**Background**

Campers, small building crews and households in a power cut need mains power where there is none. We want a portable petrol generator that one adult can carry by both ends, start by hand and leave running on open ground. It sells in the cheaper half of the market, so cost matters a great deal. We plan 50,000 a year.

**Goals**

- 120 V, 60 Hz: 1,000 W continuously and 1,200 W for short peaks, from one NEMA 5-15R outlet.
- A 12 V DC supply of at least 7 A for charging batteries.
- At least 4.5 L of petrol, with air left above it, filled from a can with a 20 mm spout.
- Controls, outlets and a voltage reading on one side.

**Constraints**

- Overall no more than 500 x 400 x 400 mm, and 30 kg dry.
- Each carrying handle bears 250 N and has 40 mm of hand room.
- In a vehicle it takes jolts of 3 g in any direction without the machinery striking anything fixed.
- The outlet stands a plug pushed home with 130 N.
- Slots beside turning parts are no wider than 8 mm. Hot exhaust parts are guarded from the open sides and from the fuel.
- It works outdoors in dust, upright and sheltered from rain.
- The engine is our standard bought unit: 81 cc, single-cylinder four-stroke, 1.7 kW at 3,600 rpm, 10.5 kg, with governor and recoil starter. Its horizontal crankshaft ends in a 1:5 taper, 19 mm at the large end, with an M8 thread inside. Round it are a 42 mm register and four M8 holes on an 84 mm circle. Two M8 holes, 106 mm apart, lie under its base.

---

**What the brief comes down to**

A peak of 1,200 W at an assumed 80 % efficiency needs 1,200 / 0.8 = 1,500 W at the shaft, and the engine gives 1,700 W. The continuous 1,000 W draws 1,000 / 120 = 8.3 A.

The engine fires every second turn, so the frame sees 30 Hz as well as the crank's 60 Hz. Full of fuel and oil the set weighs about 30 kg, or 150 N per handle; the brief's 250 N covers a jerk.

**Getting 60 Hz from this engine**

1. *Two poles on the crankshaft.* At 3,600 rpm two poles give 60 Hz. Four poles would need 1,800 rpm, where the same torque gives only 850 W. An inverter would free the speed, but its electronics don't suit the price.

2. *One axis, no belt.* Engine and alternator end to end are about 392 mm long, which fits. Side by side, the engine takes about 260 mm from front to back and the alternator 137 mm without its legs. That leaves about 3 mm of the 400 mm, too little for two frame tubes, and adds a belt and a guard.

3. *No brushes.* Slip rings and a regulator hold voltage more closely, but brushes wear in dust. Here a 12 µF capacitor on an auxiliary winding builds the field, and a diode across each rotor coil rectifies it. Voltage will vary more with load, and the panel meter shows it.

4. *Rotor on the taper, one bearing behind.* A 150 mm M8 bolt draws the hollow C45 shaft onto the crank. The torque is 1,700 / 377 = 4.5 N m, which friction in the taper carries. A 6202 bearing holds the free end in a bore that runs right through, so the shaft can grow with heat.

5. *Core and housings.* Ninety-two leaves of 0.65 mm make a 59.8 mm stack, 128 mm across. Turned spigots in two A380 castings centre the stator and keep the 0.4 mm air gap. The leaves are electrical steel M800-65A with an insulating coat; in bare DC01 sheet, eddy currents would cross from leaf to leaf and heat the core.

**Keeping 30 Hz out of the handles**

6. *Four soft mounts.* The power unit weighs about 20 kg. On four mounts of an estimated 50 N/mm it bounces at √(200,000 / 20) / 2π = 16 Hz, well below firing. Above about 90 N/mm each, bounce passes 21 Hz and the mounts amplify the firing instead.

7. *Mounts that can't let go.* Each bolt clamps a steel sleeve and washer to the unit, so the rubber takes no preload. The sleeve meets rubber after 1.5 mm sideways, and the washer 1 mm above its unloaded height.

**A frame that is also the handles**

8. *One bent tube.* A sheet case would trap heat and need separate handles. One loop of 19 x 1.2 mm S235 tube makes base, uprights and both handles, with eight bends of one 42 mm radius and a straight splice. A handle loaded in mid-span sees 250 x 300 / 4 = 18,750 N mm; over 281 mm³ that is 67 MPa. A 16 x 1 mm tube would also hold, but the 13.2 mm foot holes would leave 1.4 mm of it each side.

9. *Cross members.* Two S355 channels, 15 mm deep, carry the mounts between the base tubes.

**Petrol above a hot exhaust**

10. *Steel tank on top.* A moulded plastic tank is lighter, but softens near an exhaust. Two drawn 0.8 mm shells hold about 3.2 + 2.2 = 5.4 L to the foot of the neck. Four rubber bushes carry the seam flange.

11. *Cap and strainer.* The strainer takes a 24 mm spout down to its floor. The cap locks in a quarter turn and vents through a 0.8 mm hole, a wire pad and a groove behind its seal.

12. *Muffler behind the alternator.* A slotted 0.9 mm shield covers its back, end and top and the rear part of its bottom. It lies 11.9 mm below the tank, and the head of its top screw 7.6 mm. The exhaust grows an estimated 0.6 mm more than the alternator, so the muffler's stay is a 2 mm leaf, 88 mm free. It bends at 3 x 210,000 x 2 x 0.6 / 88² = 98 MPa and spares the port joint.

**Mains parts in front of a moving crankcase**

13. *Panel and box.* The panel spans the uprights. Its box is 32 mm deep in front of the crankcase and 50 mm above it, where the terminals need room. Both outputs have 10 A breakers. The outlet's earth is bonded to panel, frame and alternator.

**How 50,000 a year are made**

- Rails, cross members and panel: progressive dies, one thickness each, holes clear of bends.
- Tank, neck, cap and muffler shells: drawn, with drafted or straight walls, and flat flanges where seams are welded.
- Alternator housings: die cast with draft, then machined at spigots and bearing seat.
- Frame tube: bent on a mandrel bender, with one radius of 2.2 diameters, then drilled in a jig.
- Laminations: stamped, coated, stacked and welded in notches, so that the beads stand clear of spigots and air gap. The windings are wound in place and varnished.
- Rotor shaft: turned, with its bearing seat ground.
- Brackets, heat shield, stay, exhaust flanges, baffle and cap spring: blanked and pierced, then folded where needed.
- Intake spacer: compression moulded. Foam and intake gaskets: cut with a steel-rule die.
- Air cleaner, electrical box, fan, bobbins and strainer: injection moulded, with walls near 2 mm and draft.
- Feet, mounts, bushes and cap seal: compression moulded rubber.
- Sleeves and pipes: sawn from tube.
- Bought: engine, carburettor, bearing, fuel cock, hose, switch, outlet, meter, breakers, lamps and fasteners.

**Order of assembly**

1. Weld and coat frame, tank and muffler; bolt on the feet.
2. Stack and wind stator and rotor.
3. Build the alternator onto the engine, then intake, exhaust and stay.
4. Button the mounts into the cross members and push in their sleeves.
5. Slide the power unit in through an end hoop, lower it and bolt it from below.
6. Fit the heat shield, then the panel, wired and boxed on the bench.
7. Fit tank, strainer and cap.
8. Test earth, insulation and fuel tightness, and run under load.

**Check against the brief**

| Target | Verdict |
|---|---|
| 1,000 W, 1,200 W peak, 120 V | To be tested: output, voltage and winding heat need a loaded run, and the peak draws 10 A, the breaker's full rating |
| 60 Hz, NEMA 5-15R | Met at 3,600 rpm; how far the speed sags under load is to be tested |
| 12 V, 7 A | To be tested; rectifier rated 25 A, breaker 10 A |
| 4.5 L with air above | Met: 5.4 L to the foot of the neck, so 5.4 - 4.5 = 0.9 L of air |
| 20 mm spout | Met: 24 mm |
| Controls on one side | Met for switch, outlets and meter; missed for choke, fuel cock and starter, which are at the engine end. Question to the buyer: may they stay there, since the starter is part of the engine and linkages for the other two add cost? |
| 500 x 400 x 400 mm | Met: 438 x 350 x 364 mm, over wing bolt and feet |
| 30 kg dry | Met: engine 10.5, alternator about 8, the rest about 7.5, so 26 kg |
| Handles: 250 N, 40 mm | Met: 67 MPa in the bar and 125 x 52 / 60 = 108 MPa in the base tube at a foot hole, against 235 MPa for S235; about 50 mm |
| 3 g jolts | To be tested: estimates leave 2.8 mm at the electrical box and 1 mm between air cleaner and upright |
| Plug at 130 N | To be tested: a beam sum gives about 110 MPa in the panel, but leaves out dishing round the outlet and the pull on its screws |
| Slots of 8 mm | Met at the alternator: 6.5 mm and 5 mm; the engine's cover comes with the engine, and its slots, which the model doesn't show, are still to be measured |
| Exhaust guarded | Missed against the fuel if the set tips, as petrol can then drip from the cap's vent. The tail pipe is 27 mm long and ends 5 mm inside the shield, where a finger can still touch it through its 25 mm hole. The shield's other slots are 6 mm wide, but at this hole the guarding is missed until a grille is added, which isn't in the model yet; a pipe of 50 mm would stand 50 - 27 - 5 = 18 mm out. The heat this adds to the shield round the outlet has to be tested; elsewhere temperatures are to be tested, above all at the tank floor over the shield's top screw and the rear alternator mount, below the muffler |
| Outdoors in dust, upright | To be tested; no brushes, and a foam air cleaner |
| Fits the engine | Met: taper, register and all M8 holes are used as given; starting by hand with the rotor on the crank is to be tested |
| 50,000 a year | Not shown: the processes suit such a number, but cycle times and the count of machines, above all for winding in place, have to be worked out |
| Low cost | Not costed: parts, tools and labour have to be priced at 50,000 a year |

**What I accept, and what is still to do**

- The cap's vent is no valve, so the set must stay upright. If it tips, petrol can drip onto the hot exhaust: before release the vent needs a valve that shuts when tilted, tested with a full tank on every side. The model doesn't have it yet: a ball or float and its seat have to be worked out that fit the cup, 8 mm deep, and still let air in while the engine shakes them.
- The air cleaner's wing bolts and the starter handle stand up to 15 mm outside the frame and can be knocked.
- The oil filler sits close under the panel's lip and needs a narrow funnel.
- The exhaust nuts need a ring spanner.
- The fan is held by its press fit on a knurl alone, and its plastic hub can creep when hot: it needs a spin test after heating, and a flat on its seat and a retaining ring if it slips, as a ring alone doesn't stop it turning. The rotor has no jacking thread yet; M10 would suit the shaft's 8.5 mm bore.
- The cap spring may not squeeze its seal fully; that needs a leak test before release, and a stiffer spring if petrol weeps, though the cap then turns harder.
- The crankcase breather hose is missing and still to be drawn: the place and size of the engine's nozzle have to be settled with its maker, and a spigot to suit worked out on the air cleaner's base.

design.py (build123d, millimetres) builds the pieces and their assembly, and ends with product, the parts list, where each made piece names the folder of its shop programs. Part 1 of 3:

FILE: design.py
"""Portable petrol generator, 1,200 W: tube frame, steel tank, bought engine, brushless two-pole alternator, control panel."""
from collections import namedtuple
from functools import cache
from math import cos, radians, sin, tan

from build123d import *


CUT, KEEP = Mode.SUBTRACT, Mode.INTERSECT
Pan = namedtuple("Pan", "length width corner depth draft nose root t")  # a drawn shell; nose and root are its outside radii
Fold = namedtuple("Fold", "line t r")  # a bent section: its middle line, thickness and inside radius
CLEAR = {3: 3.4, 4: 4.5, 5: 5.5, 6: 6.6, 8: 9}
WIDE = {5: 6.5, 6: 8}  # for screws that meet a weldment
PITCH = {3: 0.5, 4: 0.7, 5: 0.8, 6: 1, 8: 1.25, 10: 1}
FLANGE_HEAD = {6: (10, 14.2, 6.6, 6), 8: (13, 18, 8.1, 8)}  # DIN 6921 and 6923: across flats, flange, height of head, of nut

# Frame
TUBE_D, TUBE_WALL, TUBE_BEND = 19, 1.2, 42
FRAME_X, FRAME_Y, FRAME_LOW, FRAME_TOP = 202, 150, 29, 354
FOOT_X, FOOT_NUT_Z, FOOT_SQUEEZE = 150, 15, 0.6
SLEEVE_D, SLEEVE_HOLE = 13, 13.2
WELD_ROOM = 3  # bolt flange and foot stand clear of the bead round each foot sleeve
FOOT_POCKET, FOOT_SLEEVE_L = FOOT_NUT_Z - FOOT_SQUEEZE, FRAME_LOW + TUBE_D / 2 + WELD_ROOM - FOOT_NUT_Z
SPLICE_X = 60  # the loop is closed at the back by a straight length
RAIL_Z, RAIL_LENGTH = 283, 392
RAIL = Fold([(26, -0.75), (-10.25, -0.75), (-10.25, -22)], 1.5, 1.5)
MEMBER_Z, MEMBER_LENGTH = 32, 2 * FRAME_Y - TUBE_D
MEMBER_DEPTH = 15
MEMBER = Fold([(-23, -MEMBER_DEPTH), (-23, -1.25), (23, -1.25), (23, -MEMBER_DEPTH)], 2.5, 4)
MEMBER_RELIEF = [(0, 0), (0, 5.5), (10, 5.5), (18, 0)]  # from the end, from the flange's edge: it clears the foot
BRACKET_W, BRACKET_H, BRACKET_T = 17.3, 90, 2

# Power unit and its cushions
AXIS_Y, AXIS_Z, BED_Z = -45, 121, 50
ENGINE_MOUNT_X, ENGINE_MOUNT_Y, LEG_X, LEG_Y, LEG_T = -99, 53, 130, 76, 6
CUSHION_H, WINDOW_W, WINDOW_H = BED_Z - MEMBER_Z, 20, 8
CUSHION_NECK, CUSHION_RIM, CUSHION_RIM_T, CUSHION_WASHER_T = 21, 28, 3.5, 3
SIDE_GAP, LIFT_GAP = 1.5, 1  # free travel to the snubbers
CUSHION_BORE, CUSHION_GRIP = SLEEVE_D + 2 * SIDE_GAP, SLEEVE_D - 0.4
CUSHION_SLEEVE_L = CUSHION_H + MEMBER.t + CUSHION_RIM_T + LIFT_GAP

# Engine
ENGINE_FACE, ENGINE_SEAT, ENGINE_PILOT, ENGINE_PCD = 4, 108, 42, 84
TAPER_X, TAPER_D, TAPER_L, TAPER = 16, 19, 23, 1 / 5  # crankshaft taper 1:5
SHROUD_D, SHROUD_X0, SHROUD_X1, STARTER_X = 160, -172, -99, -194
CYLINDER = Location((-66, 0, 0), (-55, 0, 0))
PORT_Y, PORT_Z, INLET_X, EXHAUST_X, STUD_PITCH = 83, 200, -104, -27, 42
GUIDE, PULL_STROKE = Location((-203, 10, 34), (0, -45, 0)), 900
OIL_NECK, DRAIN = Location((-15, -72, -17), (55, 0, 0)), Location((-67, -67, -60), (90, 0, 0))

# Alternator
STATOR_D, STATOR_BORE, AIR_GAP, STATOR_SLOTS, SLOT_MOUTH, WELD_NOTCH = 128, 72, 0.4, 24, 2.4, 3
SLOT_R, SLOT_L, SLOT_WIDTHS = 43.5, 13.5, (5.2, 8.8)  # between parallel teeth
CORE_X, LAMINATION_T, LAMINATIONS = 74, 0.65, 92
CORE_L = LAMINATION_T * LAMINATIONS
SPIGOT, TIE_PCD, BOSS_D, STOCK, LEAD_IN = 8, 148, 14, 0.5, 0.8
FRONT_L, FRONT_FLOOR, FRONT_BOSS = CORE_X + SPIGOT - ENGINE_FACE, 5, 21
REAR_X, REAR_L, REAR_FLOOR, REAR_BOSS = CORE_X + CORE_L - SPIGOT, 47, 4, 23
REAR_PARTING = LEG_X - REAR_X
BEARING_BORE, BEARING_D, BEARING_W, HUB_Z = 15, 35, 11, 30  # 6202
BEARING_X = REAR_X + HUB_Z + 2  # it floats in a bore that runs right through
SHAFT_L, SHAFT_BORE, COLLAR_D, COLLAR_L, FAN_SEAT, FAN_HUB, NECK_D, CORE_SEAT = BEARING_X + BEARING_W - TAPER_X, 8.5, 28, 10, 24, 10, 22, 20
PRESS_FIT, BEARING_FIT = 0.08, 0.012
POLE_WAIST, POLE_SHOE, COIL_FROM, COIL_BUILD, END_TURN = 31, 22.5, 12.5, 11, 20
LINER, BOBBIN_T, BOBBIN_H, BOBBIN_WALL, PEG_X, PEG_D = 0.25, 3, 15, 1.5, 28, 4
POCKET_Y, DIODE_AT, VARISTOR_AT, LEG_PITCH, LEG_TOP = 18, (7.5, 15.6), (-5.5, 16), 3, 11
FAN_D, FAN_BLADES, FAN_WALL, FAN_H = 112, 12, 2.5, 22
COVER, COVER_GAP = Pan(130, 130, 65, 22, 2, 6, 0, 0.8), 0.2
POST_R, RECTIFIER_AT, EARTH_AT, LUG_R, LUG_ANGLE = 34, (0, -41), (50, 0), 77, 25
BOOT_Y, BOOT_Z, BOOT_NECK, BOOT_RISE, CONDUIT_D, CONDUIT_X, CONDUIT_BEND = 66, 38, 18, 21, 16, 41, 22

# Tank
TANK_TOP = Pan(312, 256, 24, 46, 7, 15, 3.5, 0.8)
TANK_BOTTOM = Pan(312, 236, 26, 32, 5, 10, 3.5, 0.8)
TANK_FLANGE, TANK_BOLT_X, TANK_BOLT_Y, TANK_CROWN = (366, 288, 14), 170, 134, 2800
GROOVE_Y, GROOVE_W, GROOVE_DEPTH, GROOVE_STARTS = 52, 22, 5, (29, 68)
BUSH_H, BUSH_SQUEEZE, BUSH_NECK, SPACER_D = 4, 0.8, 13, 9
SPACER_L = BUSH_H + 2 * TANK_TOP.t
SEAM_Z = RAIL_Z + BUSH_H + TANK_BOTTOM.t
FILLER_Y, FILLER_SEAT, FILLER_SINK, FILLER_HOLE = 26, 94, 2, 33
NECK, NECK_FOOT = Pan(77.5, 77.5, 38.75, 15.5, 1, 3.2, 2.4, 0.8), 90
NECK_HOLE, SWEEP_D, NOTCH_D, SEAT_W, SEAT_DROP, CAP_TURN = 40, 49, 62, 14, 0.4, 90
CAP = Pan(80, 80, 40, 12, 1, 3, 0, 1)
CUP, CUP_RIM, VENT_D, VENT_Y, VENT_W = Pan(22, 46, 5, 8, 1, 2.6, 2, 0.6), 5.5, 0.8, 14, 2
SEAL_D, SEAL_T, SEAL_BEAD, SEAL_SQUEEZE, SEAL_R = 73, 3.4, 1, 0.4, 33
LOCK_T, LOCK_W, LOCK_TIP, LOCK_FREE, RAMP_X, RAMP_RISE = 0.8, 10, 28.5, 3.5, 25, 2  # LOCK_FREE: degrees that each wing springs up when free
BAR_Z, WING_Z = -CUP.depth - LOCK_T / 2, SEAL_SQUEEZE - SEAL_T - NECK.t + SEAT_DROP - LOCK_T / 2
LOCK = Fold([(-LOCK_TIP, WING_Z), (-22, WING_Z), (-12, BAR_Z), (12, BAR_Z), (22, WING_Z), (LOCK_TIP, WING_Z)], LOCK_T, 4 * LOCK_T)
RAMP = Fold([(-10.2, WING_Z - RAMP_RISE), (-6, WING_Z), (6, WING_Z), (10.2, WING_Z - RAMP_RISE)], LOCK_T, 4 * LOCK_T)
STRAINER_D, STRAINER_L, STRAINER_WALL, STRAINER_RIM, STRAINER_RIBS, MESH_T = 32, 38, 1.5, 1.5, 6, 0.3
COCK_X, COCK_Y, COCK_DROP, COCK_BARB, BOSS_T, OUTLET_D = -130, 18, 16, 24, 8, 11
HOSE_Z, HOSE_D, HOSE_BORE, HOSE_BEND = 186, 9, 5, 15
COCK_Z = SEAM_Z - TANK_BOTTOM.depth - BOSS_T

# Intake
INSULATOR_T, CARB_L, GASKET_T, INLET_D, CLEANER_COLLAR = 6, 44, 0.8, 16, 9
CARB_X = INLET_X - INSULATOR_T - 2 * GASKET_T
CHOKE_Z, CHOKE_H = 34, 42
CLEANER_W, CLEANER_H, CLEANER_R, CLEANER_Z, CLEANER_WALL = 90, 138, 15, 169, 2
BASE_DEPTH, BASE_STEP, BASE_FLOOR, LID_DEPTH, LID_LAP, THUMB_X, THUMB_Y, THUMB_SINK = 37, 23, 3, 22, 3, 18, 52, 6
GRID_T, FOAM_T = 2, 12

# Exhaust
PIPE_D, TAIL_D, PIPE_WALL, FLANGE_T, INLET_FLANGE_T = 22, 19, 1.2, 4, 8
BEAD_D, BEAD_SHEET = 27, 0.5
SHELL, SHELL_RIM, BAFFLE_T, MUFFLER_Z, PORT_OFFSET = Pan(76, 124, 22, 42, 0, 5, 4, 1), 10, 1, 165, 35
STAY_X, STAY_T, STAY_W, STAY_FOOT, STAY_SLOT = REAR_X + REAR_BOSS, 2, 20, 25, 14
MUFFLER_X1, MUFFLER_BACK = STAY_X - 5, PORT_Y + SHELL.length / 2
MUFFLER_X0 = MUFFLER_X1 - 2 * SHELL.depth - BAFFLE_T
PIPE_L, TAIL_L = MUFFLER_X0 - EXHAUST_X + 20, 27  # the tail pipe ends inside the heat shield
STAY_REACH = MUFFLER_BACK + STAY_T / 2 - AXIS_Y - LUG_R * cos(radians(LUG_ANGLE))
STAY = Fold([(-STAY_W / 2, STAY_T / 2), (STAY_REACH, STAY_T / 2), (STAY_REACH, -STAY_FOOT - 13)], STAY_T, 2)
STANDOFF_L, SHIELD_SCREWS, SHIELD_FLAP_SCREW = 16, (42, 8), -84  # two in the end, one each in bottom and top, none on the side that is touched
SHIELD_L, SHIELD_W, SHIELD_BOTTOM, SHIELD_GAP, SHIELD_T, SHIELD_RELIEF, SHIELD_ROOT = 186, 110, 70, 22, 0.9, 3.5, 1.5
SHIELD_TOP = SHELL.width / 2 + STANDOFF_L + SHIELD_T / 2
SHIELD = Fold([(-SHIELD_TOP, SHIELD_BOTTOM), (-SHIELD_TOP, SHIELD_T / 2), (SHIELD_TOP, SHIELD_T / 2), (SHIELD_TOP, SHIELD_W)], SHIELD_T, 1.2)
SHIELD_END = Fold([(-SHIELD_L, SHIELD_T / 2), (SHIELD_T / 2, SHIELD_T / 2), (SHIELD_T / 2, SHIELD_W)], SHIELD_T, 1.2)

# Panel
PANEL_Y, PANEL_Z, PANEL_LENGTH = -155, 208, 382
PANEL = Fold([(50.5, -16), (50.5, -0.6), (-54, -0.6), (-66, -9)], 1.2, 1.5)
PANEL_SCREW_X, PANEL_SCREW_Y = 184, 33
VENT_X, VENT_PITCH, VENTS, VENT = 164, 9.7, (8, 7), (12, 2.5)
SWITCH_AT, SWITCH_HOLE = (-118, 7), (14, 21)
BREAKERS_AT, POSTS_AT, LAMPS_AT = [(-60, 14), (-30, 14)], [(-60, -12), (-30, -12)], [(56, 26), (86, 26)]
SOCKET_AT, SOCKET_D, SOCKET_SCREWS, SOCKET_STRAP = (16, 2), 35, 60.3, 10  # NEMA 5-15R single receptacle
METER_AT, METER_SIZE, METER_BARREL, METER_STUDS, NEEDLE_Y = (65, -4), 44, 36, [(-17, -17), (17, 17)], -4
POST_HOLE, NECK_HOLE_D = 7, 10.3
BOX, BOX_EAR_X, BOX_EAR_T, BOX_WALL, BOX_COLLAR = (280, 84, 32), 149, 3, 2, 11
WELL, WELL_AT, WELL_DEPTH = (225, 53, 8), (-17.5, 9.5), 50  # room for the push-on terminals, above the crankcase
PLUG_W, PLUG_L, PLUG_GRIP = 20, 34, 10
CAPACITOR, CAPACITOR_AT, CAPACITOR_EAR, EAR_Z, CAPACITOR_TABS = (38, 58, 26), (115, 0), (-25, -25), 12, (4, 14)  # CBB61
GROMMET_AT, EARTH_STUD_AT = (-88, 14), (-92, -22)


def polar(r, angle):
    return r * cos(radians(angle)), r * sin(radians(angle))


def corners(x, y):
    return [(-x, -y), (x, -y), (-x, y), (x, y)]


def rod(d, z0, z1, mode=Mode.ADD):
    """A cylinder along z, at each current location."""
    add(Solid.make_cylinder(d / 2, z1 - z0, Plane.XY.offset(z0)), mode=mode)


def bar(d, start, end, mode=Mode.ADD):
    way = Vector(end) - Vector(start)
    add(Solid.make_cylinder(d / 2, way.length, Plane(start, z_dir=way)), mode=mode)


def bore(d, mouth, floor):
    """A machined seat with a lead-in at its mouth."""
    turned((0, mouth), (d / 2 + LEAD_IN, mouth), (d / 2, mouth + (LEAD_IN if floor > mouth else -LEAD_IN)), (d / 2, floor), (0, floor), mode=CUT)


def block(low, high, r=0, mode=Mode.ADD):
    box = Solid.make_box(*(Vector(high) - Vector(low)), Plane(low))
    add(box.fillet(r, box.edges()) if r else box, mode=mode)


def prism(sketch, z0, z1, draft=0, mode=Mode.ADD):
    """Extrudes a sketch from z0 to z1, narrowing by its draft."""
    with BuildPart() as p:
        for face in sketch.faces():
            extrude(Pos(0, 0, z0) * (face if face.normal_at().Z * (z1 - z0) > 0 else -face), abs(z1 - z0), taper=draft)
    add(p.part, mode=mode)


def slab(size, z0, z1, draft=0, mode=Mode.ADD):
    """A rounded rectangle (length, width, corner), or a disc, from z0 to z1, narrowing by its draft."""
    with BuildSketch() as s:
        Circle(size / 2) if isinstance(size, (int, float)) else RectangleRounded(*size)
    prism(s.sketch, z0, z1, draft, mode)


def inset(size, by):
    return size[0] - 2 * by, size[1] - 2 * by, size[2] - by


def hexagon(flats, z0, z1):
    with BuildPart() as p:
        with BuildSketch(Plane.XY.offset(z0)):
            RegularPolygon(flats / 2, 6, major_radius=False)
        extrude(amount=z1 - z0)
    add(p.part)


def turned(*points, mode=Mode.ADD):
    """Revolves an outline of (radius, z) or (radius, z, fillet) about z."""
    with BuildPart() as p:
        with BuildSketch(Plane.XZ) as s:
            Polygon(*[q[:2] for q in points], align=None)
            for r, z, blend in (q for q in points if len(q) == 3):
                fillet(s.vertices().sort_by_distance((r, z, 0))[0], blend)
        revolve(axis=Axis.Z)
    add(p.part, mode=mode)


def folded(fold, length, plane=Plane.YZ):
    """A length of bent sheet, centred on the plane of its section."""
    with BuildPart() as p:
        with BuildSketch(plane):
            with BuildLine():
                FilletPolyline(*fold.line, radius=fold.r + fold.t / 2)
            trace(line_width=fold.t)
        extrude(amount=length / 2, both=True)
    add(p.part)


def hose(points, bend, d, bore):
    with BuildPart() as p:
        with BuildLine() as path:
            FilletPolyline(*points, radius=bend)
        with BuildSketch(Plane(points[0], z_dir=Vector(points[1]) - Vector(points[0]))):
            Circle(d / 2)
            Circle(bore / 2, mode=CUT)
        sweep(path=path.wire())
    add(p.part)


def pan_form(pan, skin):
    """All that lies under a drawn shell's outside (skin 0) or inside (skin t); the flange's underside is z = 0."""
    foot = pan.t - skin if pan.root else -10
    shrink = skin / cos(radians(pan.draft)) + (foot - pan.t) * tan(radians(pan.draft))
    plan = pan.length - 2 * shrink if pan.length == 2 * pan.corner else inset(pan, shrink)
    with BuildPart() as p:
        slab(plan, foot, pan.depth - skin, pan.draft)
        fillet(p.edges().group_by(Axis.Z)[-1], pan.nose - skin)
        if pan.root:
            block((-pan.length - 20, -pan.width - 20, -10), (pan.length + 20, pan.width + 20, foot))
            fillet(p.faces().filter_by(Plane.XY).sort_by(Axis.Z)[1].inner_wires()[0].edges(), pan.root + skin)
    return p.part


def drawn(pan, trim, form=pan_form):
    add(form(pan, 0))
    add(form(pan, pan.t), mode=CUT)
    slab(trim, 0, pan.depth + 1, mode=KEEP)


# ---------------------------------------------------------------- frame

FRAME_END = [(SPLICE_X, FRAME_Y, FRAME_LOW), (FRAME_X, FRAME_Y, FRAME_LOW), (FRAME_X, FRAME_Y, FRAME_TOP), (FRAME_X, -FRAME_Y, FRAME_TOP), (FRAME_X, -FRAME_Y, FRAME_LOW)]
FRAME_PATH = FRAME_END + [(-x, y, z) for x, y, z in reversed(FRAME_END)]
FEET = corners(FOOT_X, FRAME_Y)
RAIL_HOLES = [(x, FRAME_Y - TANK_BOLT_Y) for x in (-TANK_BOLT_X, TANK_BOLT_X)]
MEMBER_HOLES = {"engine": ENGINE_MOUNT_Y, "alternator": LEG_Y}


def make_frame_tube():
    with BuildPart() as p:
        hose(FRAME_PATH, TUBE_BEND, TUBE_D, TUBE_D - 2 * TUBE_WALL)
        with Locations(*FEET):
            rod(SLEEVE_HOLE, FRAME_LOW - TUBE_D, FRAME_LOW + TUBE_D, CUT)
    return p.part


def make_splice_tube():
    return make_ring(TUBE_D, TUBE_D - 2 * TUBE_WALL, 2 * SPLICE_X)


def make_tank_rail():
    with BuildPart() as p:
        folded(RAIL, RAIL_LENGTH)
        with BuildSketch(), Locations((-FRAME_X, 20), (FRAME_X, 20)):
            SlotCenterToCenter(40, TUBE_D, rotation=90)  # coped to the uprights
        extrude(amount=-RAIL.t, mode=CUT)
        with Locations(*RAIL_HOLES):
            rod(CLEAR[6], -RAIL.t, 0, CUT)
    return p.part


def make_member(kind):
    with BuildPart() as p:
        folded(MEMBER, MEMBER_LENGTH)
        with Locations((AXIS_Y, 0)), GridLocations(2 * MEMBER_HOLES[kind], 0, 2, 1):
            rod(CUSHION_NECK, -MEMBER.t, 0, CUT)
        for end in (-1, 1):
            with BuildSketch(Plane.XZ):
                Polygon(*[(end * (MEMBER_LENGTH / 2 - x), z - MEMBER_DEPTH) for x, z in MEMBER_RELIEF], align=None)
            extrude(amount=30, both=True, mode=CUT)
    return p.part


def make_engine_member():
    return make_member("engine")


def make_alternator_member():
    return make_member("alternator")


def make_panel_bracket():
    with BuildPart() as p:
        slab((BRACKET_W, BRACKET_H, 2), 0, BRACKET_T)
        with GridLocations(0, 2 * PANEL_SCREW_Y, 1, 2):
            rod(CLEAR[5], 0, BRACKET_T, CUT)
    return p.part


def make_foot():
    r, keel = SLEEVE_D / 2, FRAME_LOW - TUBE_D / 2
    with BuildPart() as p:
        turned((13, 0), (25, 0, 1), (24, 6, 2), (21.5, 6.5), (20.5, 14, 1.5), (17.5, 14.5), (16.5, 22, 1), (r - 0.2, 22), (r - 0.2, FOOT_POCKET), (12, FOOT_POCKET, 1.5))
        turned((0, keel - WELD_ROOM), (r, keel - WELD_ROOM), (r + WELD_ROOM, keel), (r + WELD_ROOM, FRAME_LOW), (0, FRAME_LOW), mode=CUT)  # clears the sleeve's weld
        bar(TUBE_D, (-30, 0, FRAME_LOW), (30, 0, FRAME_LOW), CUT)  # saddle
    return p.part


def cushion_bore():  # it grips the sleeve above the window, and stands clear of it below
    with BuildPart() as p:
        rod(CUSHION_BORE, -2 * CUSHION_H, (CUSHION_H + WINDOW_H) / 2)
        rod(CUSHION_GRIP, 0, CUSHION_H)
    return p.part


def make_cushion(plan):
    """A hollow, captive mount of 55 Shore A, about 50 N/mm, buttoned into its cross member: its neck stops the sleeve sideways, its rim the washer upward."""
    with BuildPart() as p:
        slab(plan, 0, CUSHION_H)
        with Locations(Pos(0, 0, CUSHION_H / 2) * Plane.YZ.location):
            slab((WINDOW_W, WINDOW_H, 3), -20, 20, mode=CUT)
        rod(CUSHION_NECK, -MEMBER.t, 0)
        rod(CUSHION_RIM, -MEMBER.t - CUSHION_RIM_T, -MEMBER.t)
        add(cushion_bore(), mode=CUT)
    return p.part


def make_engine_cushion():
    return make_cushion((24, 28, 2))


def make_alternator_cushion():
    return make_cushion(32)


def make_cushion_sleeve():  # the bolt clamps it to the power unit, so that the rubber takes no preload
    return make_ring(SLEEVE_D, CLEAR[8], CUSHION_SLEEVE_L)


def make_ring(d, bore, height):
    with BuildPart() as p:
        rod(d, 0, height)
        rod(bore, 0, height, CUT)
    return p.part


def make_foot_sleeve():  # welded through the frame tube, it takes the bolt's whole preload
    return make_ring(SLEEVE_D, CLEAR[8], FOOT_SLEEVE_L)

# ---------------------------------------------------------------- tank

def tank_top_form(pan, skin):
    """The crowned top, with four stiffening grooves and the flat seat of the filler neck."""
    top, foot = pan.depth - skin, pan.t - skin
    with BuildPart() as p:
        slab(inset(pan, skin / cos(radians(pan.draft)) - skin * tan(radians(pan.draft))), foot, top + 5, pan.draft)
        with BuildSketch(Plane.XZ):
            with Locations((0, pan.depth - TANK_CROWN)):
                Circle(TANK_CROWN - skin)
        extrude(amount=pan.width, both=True, mode=KEEP)
        fillet(p.faces().sort_by(Axis.Z)[-1].edges(), pan.nose - skin)
        for side in (-1, 1):
            for y, start in zip((-GROOVE_Y, GROOVE_Y), GROOVE_STARTS):
                floor = Pos(0, y, top - GROOVE_DEPTH + 1) * Rot(0, 1.8 * side, 0) * Pos(side * (start + 100), 0, 0)
                add(floor * dent((200, GROOVE_W, 8), skin), mode=CUT)
                fillet(p.edges(Select.NEW), 4 - skin)
        add(Pos(0, FILLER_Y, top - FILLER_SINK) * dent(FILLER_SEAT, skin), mode=CUT)
        fillet(p.edges(Select.NEW), 3 - skin)
        block((-pan.length, -pan.width, -10), (pan.length, pan.width, foot))
        fillet(p.faces().filter_by(Plane.XY).sort_by(Axis.Z)[1].inner_wires()[0].edges(), pan.root + skin)
    return p.part


def dent(floor, skin):
    """A hollow with walls at 35 degrees, pressed into a shell from above."""
    grow = skin * tan(radians(35 / 2)) + 7 / tan(radians(35))
    with BuildPart() as p:
        slab(floor + 2 * grow if isinstance(floor, int) else inset(floor, -grow), 7, 0, 55)
        fillet(p.edges().group_by(Axis.Z)[0], 2.5 + skin)
    return p.part


def make_tank_top():
    with BuildPart() as p:
        drawn(TANK_TOP, TANK_FLANGE, tank_top_form)
        with Locations(*corners(TANK_BOLT_X, TANK_BOLT_Y)):
            rod(BUSH_NECK, 0, TANK_TOP.t, CUT)
        with Locations((0, FILLER_Y)):
            rod(FILLER_HOLE, 0, TANK_TOP.depth, CUT)
    return p.part


def make_tank_bottom():
    with BuildPart() as p:
        drawn(TANK_BOTTOM, TANK_FLANGE)
        with Locations(*corners(TANK_BOLT_X, TANK_BOLT_Y)):
            rod(BUSH_NECK, 0, TANK_BOTTOM.t, CUT)
        with Locations((COCK_X, -COCK_Y)):
            rod(OUTLET_D, 0, TANK_BOTTOM.depth, CUT)  # outlet
    return p.part


def neck_mouth():
    """The cap's bayonet: two notches let its wings in, two seats catch them a quarter turn on, and two teeth stop its vent cup at both ends of that turn."""
    with BuildSketch() as s:
        Circle(SWEEP_D / 2)
        with PolarLocations(0, 2), Locations((CUP.length / 2, CUP.length / 2)):
            Rectangle(SWEEP_D, SWEEP_D, align=Align.MIN, mode=CUT)  # teeth
        Circle(NECK_HOLE / 2)
        Rectangle(CUP.length, 2 * NOTCH_D)  # notches
        Rectangle(2 * NOTCH_D, SEAT_W)  # seats
        Circle(NOTCH_D / 2, mode=KEEP)
        fillet(s.vertices().filter_by(lambda v: abs(v.X) > 1 and abs(v.Y) > 1), 0.8)
    return s.sketch


def make_filler_neck():
    with BuildPart() as p:
        drawn(NECK, NECK_FOOT)
        extrude(neck_mouth(), NECK.depth, mode=CUT)
    return p.part


def make_fuel_cap():
    with BuildPart() as p:
        drawn(CAP, 2 * CAP.length)
    return p.part


def make_vent_cup():
    """The baffle chamber under the cap. The tank breathes through a pinhole in its floor, the wire pad, a notch in its rim and a groove in the seal's back."""
    with BuildPart() as p:
        drawn(CUP, inset(CUP, -CUP_RIM))
        with Locations((0, -VENT_Y)):
            rod(VENT_D, 0, CUP.depth, CUT)
        with Locations((0, CUP.width / 2 + CUP_RIM + 0.3)):
            slab((VENT_W, 2 * CUP_RIM, 0.8), 0, CUP.depth, mode=CUT)
    return p.part


def make_vent_pad():
    with BuildPart() as p:
        slab(inset(CUP, CUP.t + 0.2), 0, CUP.depth - CUP.t)
        fillet(p.edges().group_by(Axis.Z)[0], CUP.nose - CUP.t)
    return p.part


def make_cap_lock():
    """A leaf spring whose two wings ride under the neck's lip on their ramps, drop into its seats, and pull the seal down with about 45 N."""
    with BuildPart() as p:
        folded(LOCK, LOCK_W, Plane.XZ)
        with GridLocations(LOCK_TIP + RAMP_X, 0, 2, 1):
            folded(RAMP, LOCK_TIP - RAMP_X)
    return p.part


def make_cap_seal():
    """A flat gasket (45 Shore A) that grips the vent cup; its low bead seals outside the neck's notches."""
    with BuildPart() as p:
        turned((0, SEAL_BEAD), (SEAL_R - 0.8, SEAL_BEAD), (SEAL_R - 0.2, 0), (SEAL_R + 0.2, 0), (SEAL_R + 0.8, SEAL_BEAD), (SEAL_D / 2, SEAL_BEAD), (SEAL_D / 2, SEAL_T), (0, SEAL_T))
        slab(inset(CUP, -CUP_RIM - 0.2), SEAL_T, SEAL_T - CUP.t, mode=CUT)
        slab(inset(CUP, -1.2), SEAL_T - CUP.t, SEAL_T - CUP.t - 1, 45, CUT)
        slab(inset(CUP, 0.2), 0, SEAL_T, mode=CUT)
        block((-VENT_W / 2, -SEAL_D, SEAL_T - 1), (VENT_W / 2, -CUP.width / 2 - 2, SEAL_T), mode=CUT)  # vent groove, out under the cap's skirt
    return p.part


def basket(skin, top):
    """All that lies deeper than skin inside the strainer's outside; its bore takes a 24 mm spout down to the floor."""
    r = STRAINER_D / 2 - skin
    with BuildPart() as p:
        turned((0, skin - STRAINER_L), (r - (STRAINER_L - skin) * tan(radians(1)), skin - STRAINER_L, 3 - skin), (r + top * tan(radians(1)), top), (0, top))
    return p.part


def make_strainer_mesh():  # woven nylon, 0.2 mm openings, drawn as a plain skin
    with BuildPart() as p:
        add(basket(STRAINER_WALL - MESH_T, -3))
        add(basket(STRAINER_WALL, 0), mode=CUT)
    return p.part


def make_strainer():  # a cage moulded over its mesh
    with BuildPart() as p:
        add(basket(0, 0))
        with BuildPart(mode=CUT):
            slab(STRAINER_D + 8, -STRAINER_L, -7)
            slab(12, -7, -STRAINER_L, 1, CUT)
            with PolarLocations(STRAINER_D / 2, STRAINER_RIBS):
                slab((STRAINER_D - 4, 3.6, 1), -7, -STRAINER_L, 1, CUT)
        slab(NECK_HOLE - 1, 0, STRAINER_RIM, 1)
        add([basket(STRAINER_WALL, STRAINER_RIM), basket(STRAINER_WALL - MESH_T, -3)], mode=CUT)
    return p.part


def make_tank_bush():
    with BuildPart() as p:
        turned((SPACER_D / 2, -BUSH_SQUEEZE), (9, -BUSH_SQUEEZE), (9, BUSH_H), (BUSH_NECK / 2, BUSH_H), (BUSH_NECK / 2, SPACER_L), (SPACER_D / 2, SPACER_L))
    return p.part


def make_tank_spacer():
    return make_ring(SPACER_D, CLEAR[6], SPACER_L)


def make_fuel_cock():
    """It is screwed in until its lever faces the open end of the frame, and locked there by a sealing nut."""
    with BuildPart() as p:
        rod(10, -COCK_BARB, 10)  # M10 x 1
        rod(7, 10, 34)
        block((-4, -1.25, 12), (4, 1.25, 31), mode=CUT)  # the finger's windows; the gauze over them and its top is left off
        bar(14, (-10, 0, -COCK_DROP), (8, 0, -COCK_DROP))
        rod(HOSE_BORE + 0.6, -COCK_BARB - 12, -COCK_BARB)
        rod(4, -COCK_BARB - 12, 34, CUT)
        bar(9, (-10, 0, -COCK_DROP), (6, 0, -COCK_DROP), CUT)
    return p.part


def make_cock_lever():
    with BuildPart() as p:
        bar(8.95, (-12, 0, 0), (5.9, 0, 0))
        block((-16, -22, -4), (-12, 6, 4), 1.5)
        bar(4, (0, -5, 0), (0, 5, 0), CUT)
    return p.part


def make_fuel_hose():
    with BuildPart() as p:
        hose([(0, 0, COCK_Z - COCK_BARB - 1 - HOSE_Z), (0, 0, 0), (0, PORT_Y - 22 - COCK_Y, 0)], HOSE_BEND, HOSE_D, HOSE_BORE)
    return p.part


def make_hose_clip():
    with BuildPart() as p:
        rod(HOSE_D + 1.2, 0, 5)
        with GridLocations(5, 0, 2, 1):
            block((-0.4, 3.5, 1), (0.4, 10, 4))
        rod(HOSE_D - 0.4, 0, 5, CUT)
    return p.part


# ---------------------------------------------------------------- intake and exhaust

def oval(bore, holes):
    """The two-bolt flange of both ports."""
    with BuildSketch() as s:
        Polygon((-STUD_PITCH / 2 - 22, 0), (0, -22), (STUD_PITCH / 2 + 22, 0), (0, 22), align=None)
        fillet(s.vertices().filter_by(lambda v: abs(v.X) < 1), 17)
        fillet(s.vertices().filter_by(lambda v: abs(v.Y) < 1), 10)
        Circle(bore / 2, mode=CUT)
        with GridLocations(STUD_PITCH, 0, 2, 1):
            Circle(holes / 2, mode=CUT)
    return s.sketch


def make_oval(bore, holes, t, draft=0):
    with BuildPart() as p:
        extrude(oval(bore, holes), t, taper=draft)
    return p.part


def make_intake_spacer():
    return make_oval(INLET_D, CLEAR[6], INSULATOR_T, 1)


def make_intake_gasket():
    return make_oval(INLET_D, CLEAR[6], GASKET_T)


def make_exhaust_flange():
    return make_oval(PIPE_D + 0.2, CLEAR[6], FLANGE_T)


def make_muffler_flange():  # tapped M6
    return make_oval(PIPE_D + 0.5, 6, INLET_FLANGE_T)


def make_exhaust_gasket():
    """A raised bead round the bore takes the bolts' whole load, and springs back as the joint heats."""
    rise = GASKET_T - BEAD_SHEET
    with BuildPart() as p:
        extrude(oval(INLET_D, CLEAR[6]), BEAD_SHEET)
        slab(BEAD_D + 2 * rise, BEAD_SHEET, GASKET_T, 45)
        slab(BEAD_D + 2 * rise, 0, rise, 45, CUT)
        rod(PIPE_D + 0.5, 0, GASKET_T, CUT)
    return p.part


def make_exhaust_pipe():
    return make_ring(PIPE_D, PIPE_D - 2 * PIPE_WALL, PIPE_L)


def make_tail_pipe():
    return make_ring(TAIL_D, TAIL_D - 2 * PIPE_WALL, TAIL_L)


def make_muffler_shell(port):
    with BuildPart() as p:
        drawn(SHELL, inset(SHELL, -SHELL_RIM))
        with Locations((0, PORT_OFFSET)):
            rod(port, 0, SHELL.depth, CUT)
    return p.part


def make_inlet_shell():
    return make_muffler_shell(PIPE_D + 0.5)


def make_outlet_shell():
    return make_muffler_shell(TAIL_D + 0.2)


def make_baffle():
    with BuildPart() as p:
        slab(inset(SHELL, -SHELL_RIM), 0, BAFFLE_T)
        with GridLocations(11, 11, 5, 3):
            rod(6, 0, BAFFLE_T, CUT)
    return p.part


def make_muffler_stay():
    """A long leaf that carries the muffler on edge and bends as the exhaust grows; the slot in its foot takes up errors of length."""
    with BuildPart() as p:
        folded(STAY, STAY_W, Plane.XZ)
        fillet(p.edges().filter_by(Axis.Z).group_by(Axis.X)[0], STAY_W / 2 - 1)
        rod(WIDE[6], 0, STAY_T, CUT)
        with BuildSketch(Plane.YZ.offset(STAY_REACH)), Locations((0, -STAY_FOOT)):
            SlotOverall(STAY_SLOT, WIDE[6], rotation=90)
        extrude(amount=STAY_T, both=True, mode=CUT)
    return p.part


SHIELD_ROWS, SHIELD_MID = range(-60, 61, 12), SHIELD_T + SHIELD_GAP + SHELL.length / 2


def shield_end_holes():
    """Across: from the shield's back; up: from the muffler's middle."""
    with BuildSketch() as s:
        with Locations(*[(SHIELD_MID + x, y) for x in (-30, 30) for y in SHIELD_ROWS]):
            SlotOverall(24, 6)
        with Locations(*[(SHIELD_MID, y) for y in SHIELD_SCREWS]):
            Circle(WIDE[5] / 2)
        with Locations((SHIELD_MID, -PORT_OFFSET)):
            Circle(TAIL_D / 2 + 3)
    return s.sketch


def make_heat_shield():
    """Its slotted back guards muffler and pipe toward the open frame; its top lies under the tank as far as the cylinder head. On its four screws it rings at 100 Hz and above."""
    with BuildPart() as p:
        with Locations((-(SHIELD_L + SHIELD_RELIEF) / 2, 0)):
            folded(SHIELD, SHIELD_L - SHIELD_RELIEF)
        folded(SHIELD_END, 2 * (SHIELD_TOP - SHIELD_RELIEF), Plane.XZ)
        fillet([p.edges().filter_by(Axis.Z).sort_by_distance((-SHIELD_RELIEF, side * (SHIELD_TOP - SHIELD_RELIEF), 0))[0] for side in (-1, 1)], SHIELD_ROOT)
        with BuildSketch():
            with Locations(*[(x, y) for x in range(-153, 0, 40) for y in SHIELD_ROWS]):
                SlotOverall(28, 6)
        extrude(amount=SHIELD_T, mode=CUT)
        extrude(Plane.ZY * shield_end_holes(), SHIELD_T, both=True, mode=CUT)
        bar(WIDE[5], (SHIELD_FLAP_SCREW, -SHIELD_TOP - 1, SHIELD_MID), (SHIELD_FLAP_SCREW, SHIELD_TOP + 1, SHIELD_MID), CUT)
    return p.part


def make_carburettor():
    with BuildPart() as p:
        for z in (0, CARB_L - 6):
            add(Pos(0, 0, z) * make_oval(INLET_D, CLEAR[6], 6))
        rod(28, 0, CARB_L)
        bar(20, (0, 0, CARB_L / 2), (0, -20, CARB_L / 2))
        bar(42, (0, -20, CARB_L / 2), (0, -46, CARB_L / 2))  # float bowl
        bar(10, (0, -46, CARB_L / 2), (0, -51, CARB_L / 2))
        for z in (9, CHOKE_Z):
            bar(11, (0, 0, z), (0, 24, z))
        block((-2, 24, 6), (18, 26, 12))  # throttle arm
        barb = (HOSE_Z - PORT_Z, CARB_X - COCK_X)
        bar(9, (0, *barb), (21, *barb))
        bar(HOSE_BORE + 0.6, (21, *barb), (34, *barb))
        bar(4, (3, *barb), (34, *barb), CUT)
        rod(INLET_D, 0, CARB_L, CUT)
        bar(4, (0, 0, CHOKE_Z), (0, 24, CHOKE_Z), CUT)
    return p.part


def make_choke_lever():
    with BuildPart() as p:
        rod(3.95, 0, CHOKE_H)
        bar(INLET_D - 1, (0, -0.4, 0), (0, 0.4, 0))  # choke plate
        with Locations(Rot(0, 0, -22)):
            block((-56, -4.5, CHOKE_H), (5, 4.5, CHOKE_H + 3), 1.2)
            block((-56, -4.5, CHOKE_H), (-44, 4.5, CHOKE_H + 7), 1.2)
    return p.part


CLEANER = (CLEANER_W, CLEANER_H, CLEANER_R)
BASE_RIM = inset(CLEANER, CLEANER_WALL + 0.3)
BASE_LOW = inset(BASE_RIM, 3.5)
THUMBS = [(THUMB_X, -THUMB_Y), (0, THUMB_Y)]  # the lower one stands aside, so that the lid fits only with its inlets down


def cleaner_base_room():
    with BuildPart() as p:
        slab(inset(BASE_LOW, CLEANER_WALL), BASE_STEP, BASE_FLOOR, 1)
        fillet(p.edges().group_by(Axis.Z)[0], 2)
        slab(inset(BASE_RIM, CLEANER_WALL), BASE_DEPTH, BASE_STEP, 1)
    return p.part


def make_cleaner_base():
    with BuildPart() as p:
        slab(BASE_LOW, BASE_STEP, 0, 1)
        fillet(p.edges().group_by(Axis.Z)[0], 4)
        slab(BASE_RIM, BASE_DEPTH, BASE_STEP - CLEANER_WALL, 1)
        add(cleaner_base_room(), mode=CUT)
        with Locations(*THUMBS):
            slab(11.5, BASE_FLOOR, BASE_DEPTH, 0.5)
            slab(6, BASE_DEPTH, BASE_DEPTH - 16, 0.5, CUT)  # takes the brass insert
            slab(7, 0, BASE_DEPTH - 18, 1, CUT)
        with Locations((0, PORT_Z - CLEANER_Z)):
            rod(INLET_D, 0, BASE_FLOOR, CUT)
            with GridLocations(STUD_PITCH, 0, 2, 1):
                rod(CLEANER_COLLAR + 0.3, 0, BASE_FLOOR, CUT)
    return p.part


def make_cleaner_collar():  # takes the nut's load off the plastic
    return make_ring(CLEANER_COLLAR, CLEAR[6], BASE_FLOOR)


def cleaner_lid_form(skin):
    with BuildPart() as p:
        slab(inset(CLEANER, skin), 0, LID_DEPTH - skin, 1.5)
        fillet(p.edges().group_by(Axis.Z)[-1], 8 - skin)
        with Locations((0, THUMB_Y + 14)):
            slab(inset((30, 58, 14), -skin), LID_DEPTH + 1, LID_DEPTH - THUMB_SINK - skin, 15, CUT)  # scoop for the upper thumb bolt
    return p.part


def make_cleaner_lid():
    with BuildPart() as p:
        add(cleaner_lid_form(0))
        add(cleaner_lid_form(CLEANER_WALL), mode=CUT)
        for place, top in zip(THUMBS, (LID_DEPTH, LID_DEPTH - THUMB_SINK)):
            with Locations(place):
                slab(9.5, top - 1, LID_LAP, 0.5)
                slab(CLEAR[5] + 0.3, LID_LAP, top, 0.5, CUT)
        with Locations((0, -6)), GridLocations(17, 0, 4, 1):
            slab((1.3, 66, 0.6), LID_DEPTH - 1, 0, 0.5)  # ribs that press the foam
        with Locations((0, -CLEANER_H / 2)), GridLocations(18, 0, 3, 1):
            slab((13, 10, 1), 0, 12, 2, CUT)  # air inlets
    return p.part


def make_cleaner_grid():
    with BuildPart() as p:
        slab(inset(BASE_RIM, CLEANER_WALL + 0.6), 0, GRID_T)
        with GridLocations(17, 17, 4, 5):
            slab((14, 14, 1.5), 0, GRID_T, mode=CUT)
        with Locations(*THUMBS):
            rod(12, 0, GRID_T, CUT)
    return p.part


def make_foam_element():
    with BuildPart() as p:
        slab(inset(BASE_RIM, CLEANER_WALL - 1), 0, FOAM_T)  # oversize, so that no air passes round it
        with Locations(*THUMBS):
            rod(10.5, 0, FOAM_T, CUT)
    return p.part


def make_thumb_bolt():
    with BuildPart() as p:
        turned((0, -25), (2.5, -25), (2.5, 0), (8, 0, 0.5), (8, 3, 1), (0, 3))
        block((-1.75, -7.5, 1), (1.75, 7.5, 14), 1.2)  # wing
    return p.part


# ---------------------------------------------------------------- engine (bought; the crankshaft lies along x)

ENGINE_BASE = ((-111, -67, BED_Z - AXIS_Z), (-34, 67, -48))
ENGINE_BOLTS = [polar(ENGINE_PCD / 2, a) for a in range(45, 360, 90)]
PORT = (PORT_Y - AXIS_Y, PORT_Z - AXIS_Z)


@cache
def make_engine():
    with BuildPart() as p:
        block((SHROUD_X1, -65, -60), (-34, 62, 62), 6)
        block(*ENGINE_BASE, 2)
        with Locations(Plane.YZ):
            turned((0, -36), (62, -36), (62, -6, 6), (52, -4), (52, ENGINE_FACE), (ENGINE_PILOT / 2 - 0.02, ENGINE_FACE), (ENGINE_PILOT / 2 - 0.02, ENGINE_FACE + 4), (0, ENGINE_FACE + 4))
            with Locations(*[polar(61, a) for a in (0, 55, 110, 165, 250, 305)]):
                rod(14, -36, -20)
                hexagon(10, -20, -14)  # side cover bolts
        with Locations(CYLINDER):  # barrel, fins, head and rocker cover
            rod(60, 40, 130)
            for z in range(76, 130, 8):
                slab((74, 78, 14), z, z + 2.5)
            slab((68, 72, 10), 130, 163)
            slab((56, 52, 12), 163, 178, 8)
        for x, way in ((INLET_X, 1), (EXHAUST_X, -1)):
            with Locations(Plane((x, *PORT), (0, 1, 0), (way, 0, 0))):
                add(make_oval(INLET_D, 6, 16))
                rod(INLET_D, 0, 25, CUT)
                with GridLocations(STUD_PITCH, 0, 2, 1):
                    rod(6, 0, 14, CUT)
        with Locations(OIL_NECK):
            rod(26, -32, 0)
        with Locations(DRAIN):
            rod(17, -2, 2)
            hexagon(11, 2, 9)
        with Locations(Location((ENGINE_BASE[0][0], -59, -60), (0, -90, 0))):
            hexagon(8, 0, 6)  # oil level switch
        block((-92, 10, 60), (-89, 18, 108))  # governor arm
        with Locations(Plane.YZ):
            rod(20.05, SHROUD_X1 + 10, ENGINE_FACE + 4, CUT)
            with Locations(*ENGINE_BOLTS):
                rod(8, ENGINE_FACE - 19, ENGINE_FACE, CUT)
        with Locations((ENGINE_MOUNT_X, 0, BED_Z - AXIS_Z)), GridLocations(0, 2 * ENGINE_MOUNT_Y, 1, 2):
            rod(8, 0, 19, CUT)
    return p.part


def make_fan_shroud():
    with BuildPart() as p:
        with Locations(Plane.YZ):
            turned((0, SHROUD_X1), (SHROUD_D / 2, SHROUD_X1), (SHROUD_D / 2, SHROUD_X0, 8), (69, SHROUD_X0), (66, STARTER_X, 12),
                   (33, STARTER_X), (31, STARTER_X - 3, 1), (0, STARTER_X - 3))
            with Locations(*[polar(SHROUD_D / 2 + 1, a) for a in (95, 183)]):
                rod(12, SHROUD_X1 - 4, SHROUD_X1)
                hexagon(8, SHROUD_X1, SHROUD_X1 + 5)
        with Locations(CYLINDER):
            block((-47, -40, 50), (-38, 40, 116), 3)  # duct to the cylinder
        with Locations(GUIDE):
            rod(13, -24, 0)
            rod(8.2, -14, 0, CUT)
        block(*ENGINE_BASE, mode=CUT)
        add(make_engine(), mode=CUT)
    return p.part


def make_starter_handle():
    with BuildPart() as p:
        block((-10, -52, 0), (10, 52, 19), 2.5)
        rod(8, -10, 0)  # the rope's ferrule
    return p.part


def make_oil_cap():
    with BuildPart() as p:
        turned((0, 0), (15, 0), (15, 3), (13, 3), (13, 6, 1), (0, 6))
        with Locations(Rot(0, 0, 35)):
            block((-2.5, -12.5, 4), (2.5, 12.5, 17), 1.5)
    return p.part

def make_plug_cap():
    with BuildPart() as p:
        turned((0, 0), (10, 0), (10, 18), (8, 22), (8, 42, 4), (0, 42))
    return p.part


def make_oil_alert():  # on low oil it latches, earths the magneto and feeds the oil lamp
    with BuildPart() as p:
        slab((36, 18, 2), 0, 14)
    return p.part


def make_magneto_socket():  # three ways: the stop wire and both leads of the oil lamp
    with BuildPart() as p:
        slab((24, 12, 1), 0, 10)
    return p.part


def make_crankshaft():
    end = TAPER_X + TAPER_L
    with BuildPart() as p:
        turned((0, SHROUD_X1 + 10.05), (10, SHROUD_X1 + 10.05), (10, TAPER_X - (20 - TAPER_D) / TAPER), ((TAPER_D - TAPER_L * TAPER) / 2, end), (4, end), (4, end - 26), (0, end - 26))
    return p.part


# ---------------------------------------------------------------- alternator (its axis is z)

TIE_ANGLES = range(45, 360, 90)
TIES = [polar(TIE_PCD / 2, a) for a in TIE_ANGLES]
WELD_NOTCHES = [polar(STATOR_D / 2, a) for a in TIE_ANGLES]
COVER_POSTS = [(-POST_R, 0), (POST_R, 0)]
POST_TOP = REAR_L + COVER_GAP + COVER.depth - COVER.t
LUG = polar(LUG_R, LUG_ANGLE)


def bosses(radius, angles, z0, z1, web=BOSS_D):
    """Bolt bosses on webs on the outside of a housing, drafted from z0 toward z1."""
    with BuildSketch() as s:
        with Locations(*[Rot(0, 0, angle) * Pos((radius + 60) / 2, 0) for angle in angles]):
            SlotCenterToCenter(radius - 60, web)
        if web < BOSS_D:
            with Locations(*[polar(radius, angle) for angle in angles]):
                Circle(BOSS_D / 2)
    prism(s.sketch, z0, z1, 1.5)


def cored(d, z0, meet, z1):
    """A hole cast by two pins that meet."""
    for end in (z0, z1):
        slab(d + 2 * abs(end - meet) * tan(radians(1.5)), end, meet, 1.5, CUT)


FRONT_INSIDE = [(20.3, -STOCK), (20.6, FRONT_FLOOR), (60.8, FRONT_FLOOR, 3), (62.6, FRONT_L - SPIGOT + STOCK), (63.4, FRONT_L - SPIGOT + STOCK), (63.6, FRONT_L)]


def front_room():
    with BuildPart() as p:
        turned((0, -STOCK), *FRONT_INSIDE, (0, FRONT_L))
    return p.part


def front_slots():
    """The air outlets of one side, as their slide forms them."""
    with BuildPart() as p:
        with Locations(Plane.YZ), Locations((0, 31)), GridLocations(12.5, 0, 5, 1):
            slab((6.5, 45, 2.5), 70, 50, 2)
    return p.part


def front_casting():
    with BuildPart() as p:
        turned((0, -STOCK), (64, -STOCK, 2), (65.5, FRONT_L - 12, 1), (68, FRONT_L - 12, 1), (68.3, FRONT_L), (0, FRONT_L))
        bosses(TIE_PCD / 2, TIE_ANGLES, FRONT_L, FRONT_L - FRONT_BOSS)
        with PolarLocations(63.5, 4, 45), Locations(Location((0, 0, FRONT_L - FRONT_BOSS + 1), (0, 6, 0))):
            slab((12, 5, 2), 0, -38, 1.5)  # gussets
        with Locations((66, 0)):
            slab((6, 28, 2), FRONT_L, FRONT_L - 4, 0.7)  # land for the gate
        add(front_room(), mode=CUT)
        with PolarLocations(0, 2):
            add(front_slots(), mode=CUT)
        with Locations(*TIES):
            cored(4.2, FRONT_L, FRONT_L - FRONT_BOSS / 2, FRONT_L - FRONT_BOSS)
    return p.part


def make_front_housing():
    with BuildPart() as p:
        add(front_casting())
        rod(ENGINE_SEAT, -STOCK, 0, CUT)
        rod(ENGINE_PILOT, 0, FRONT_FLOOR, CUT)
        bore(STATOR_D, FRONT_L, FRONT_L - SPIGOT)
        with Locations(*ENGINE_BOLTS):
            rod(CLEAR[8], 0, FRONT_FLOOR, CUT)
        with Locations(*TIES):
            rod(6, FRONT_L - FRONT_BOSS, FRONT_L, CUT)  # M6
    return p.part


REAR_DECK = REAR_L - REAR_FLOOR


def rear_room():
    with BuildPart() as p:
        turned((0, 0), (63.6, 0), (63.4, SPIGOT - STOCK), (62.7, SPIGOT - STOCK), (61.7, REAR_DECK), (22.5, REAR_DECK, 2), (21.8, HUB_Z, 1),
               (17.2, HUB_Z), (16.8, REAR_DECK), (0, REAR_DECK))
    return p.part


def rear_casting():
    pad = BED_Z - AXIS_Z + LEG_T / 2
    with BuildPart() as p:
        turned((0, 0), (68.1, 0), (68.3, REAR_PARTING), (68.2, 7, 0.8), (66, 7, 1), (65.2, REAR_L), (0, REAR_L))
        for end in (0, REAR_BOSS):
            bosses(TIE_PCD / 2, TIE_ANGLES, REAR_PARTING, end)
            bosses(LUG_R, [LUG_ANGLE], REAR_PARTING, end, 6)
        for end in (1, 7):
            with Locations((0, 66)):
                slab((22, 6, 2), REAR_PARTING, end, 0.7)  # land for the gate
        with BuildPart() as leg:
            with BuildSketch(Plane.XY.offset(REAR_PARTING)):
                with Locations((LEG_Y, pad)):
                    Rectangle(34, LEG_T)
            extrude(amount=16, both=True, taper=1)
            bar(30, (LEG_Y, pad - LEG_T, REAR_PARTING), (LEG_Y, pad + LEG_T, REAR_PARTING), KEEP)
            with BuildSketch(mode=Mode.PRIVATE) as strut:
                Polygon((46, -52), (59, pad - 2), (67, pad - 2), (54, -52), align=None)
            with BuildSketch(mode=Mode.PRIVATE) as web:
                Polygon((10, -65), (63, pad - 2), (48, -48), (30, -56), align=None)
            for outline, end in ((strut, 0), (strut, 16), (web, REAR_PARTING - 2), (web, REAR_PARTING + 2)):
                prism(outline.sketch, REAR_PARTING, end, 1.5)
        add(mirror(leg.part, Plane.YZ, mode=Mode.PRIVATE))
        add(rear_room(), mode=CUT)
        with BuildSketch(mode=Mode.PRIVATE) as windows:
            Circle(61.5)
            Circle(26, mode=CUT)
            Rectangle(130, 24, mode=CUT)
            Rectangle(32, 65, align=(Align.CENTER, Align.MAX), mode=CUT)
            fillet(windows.vertices(), 4)
            Circle(BEARING_D / 2 - 1)
        prism(windows.sketch, REAR_L, REAR_DECK, 3, CUT)
        with Locations((0, BOOT_Y - 2)):
            slab((BOOT_NECK - 0.2, 16, 1), REAR_L, BOOT_Z - BOOT_NECK / 2, 1, CUT)
        with Locations(*COVER_POSTS):
            slab(10.5, REAR_L, POST_TOP, 1.5)
            slab(3.6, POST_TOP, POST_TOP - 10, 2, CUT)
        with Locations(RECTIFIER_AT, EARTH_AT):
            slab(9, REAR_DECK, REAR_DECK - 4, 5)
        with Locations(*TIES):
            cored(5.4, 0, REAR_BOSS / 2, REAR_BOSS)
        with Locations(LUG):
            cored(4.2, 0, REAR_BOSS / 2, REAR_BOSS)
    return p.part


def make_rear_housing():
    with BuildPart() as p:
        add(rear_casting())
        bore(STATOR_D, 0, SPIGOT)
        bore(BEARING_D, HUB_Z, REAR_L)
        with Locations(*TIES):
            rod(CLEAR[6], 0, REAR_BOSS, CUT)
        with Locations(LUG):
            rod(6, 0, REAR_BOSS, CUT)  # M6
        with Locations(*COVER_POSTS):
            rod(5, POST_TOP - 12, POST_TOP, CUT)  # M5
        with Locations(RECTIFIER_AT, EARTH_AT):
            rod(4, REAR_DECK - 4, REAR_L, CUT)  # M4
        for x in (-LEG_Y, LEG_Y):
            bar(CLEAR[8], (x, BED_Z - AXIS_Z - 1, REAR_PARTING), (x, BED_Z - AXIS_Z + LEG_T + 1, REAR_PARTING), CUT)
    return p.part


def stator_slots(gap):
    x, inner, outer = SLOT_L / 2 - gap, *(w / 2 - gap for w in SLOT_WIDTHS)
    with BuildSketch() as s:
        with PolarLocations(SLOT_R, STATOR_SLOTS):
            Polygon((-x, -inner), (x, -outer), (x, outer), (-x, inner), align=None)
        fillet(s.vertices(), 2.2 - gap)
    return s.sketch


def make_stator_lamination():
    with BuildPart() as p:
        with BuildSketch():
            Circle(STATOR_D / 2)
            Circle(STATOR_BORE / 2, mode=CUT)
            add(stator_slots(0), mode=CUT)
            with PolarLocations(STATOR_BORE / 2, STATOR_SLOTS):
                Rectangle(4, SLOT_MOUTH, mode=CUT)
            with Locations(*WELD_NOTCHES):
                Circle(WELD_NOTCH / 2, mode=CUT)  # keep the weld beads clear of the spigots
        extrude(amount=LAMINATION_T)
    return p.part


LEADS = [(*polar(49, a), CORE_L + END_TURN + 3) for a in (60, 72, 84, 96, 108, 120)]  # two each: main, auxiliary, DC


def make_stator_winding():
    with BuildPart() as p:
        extrude(stator_slots(0.15), CORE_L)
        for z, way in ((0, -1), (CORE_L, 1)):
            turned((STATOR_BORE / 2 + 0.6, z), (52, z), (57, z + way * 6, 4), (57, z + way * END_TURN, 6), (STATOR_BORE / 2 + 2, z + way * END_TURN, 4))
        for x, y, z in LEADS:
            bar(2.4, (x, y, z - 4), (x, y, z))
    return p.part


def make_rotor_lamination():
    with BuildPart() as p:
        with BuildSketch() as s:
            Circle(STATOR_BORE / 2 - AIR_GAP)
            with GridLocations(0, POLE_WAIST + 40, 1, 2):
                Rectangle(2 * POLE_SHOE, 40, mode=CUT)
            fillet(s.vertices().filter_by(lambda v: abs(v.Y) > POLE_WAIST / 2 + 1), 1)
            Circle(CORE_SEAT / 2, mode=CUT)
            with GridLocations(2 * PEG_X, 0, 2, 1):
                Circle(PEG_D / 2, mode=CUT)  # line the leaves up for welding, then take the bobbins' pegs
            with GridLocations(STATOR_BORE - 2 * AIR_GAP, 0, 2, 1):
                Circle(WELD_NOTCH / 2, mode=CUT)  # keep the weld beads out of the air gap
        extrude(amount=LAMINATION_T)
    return p.part
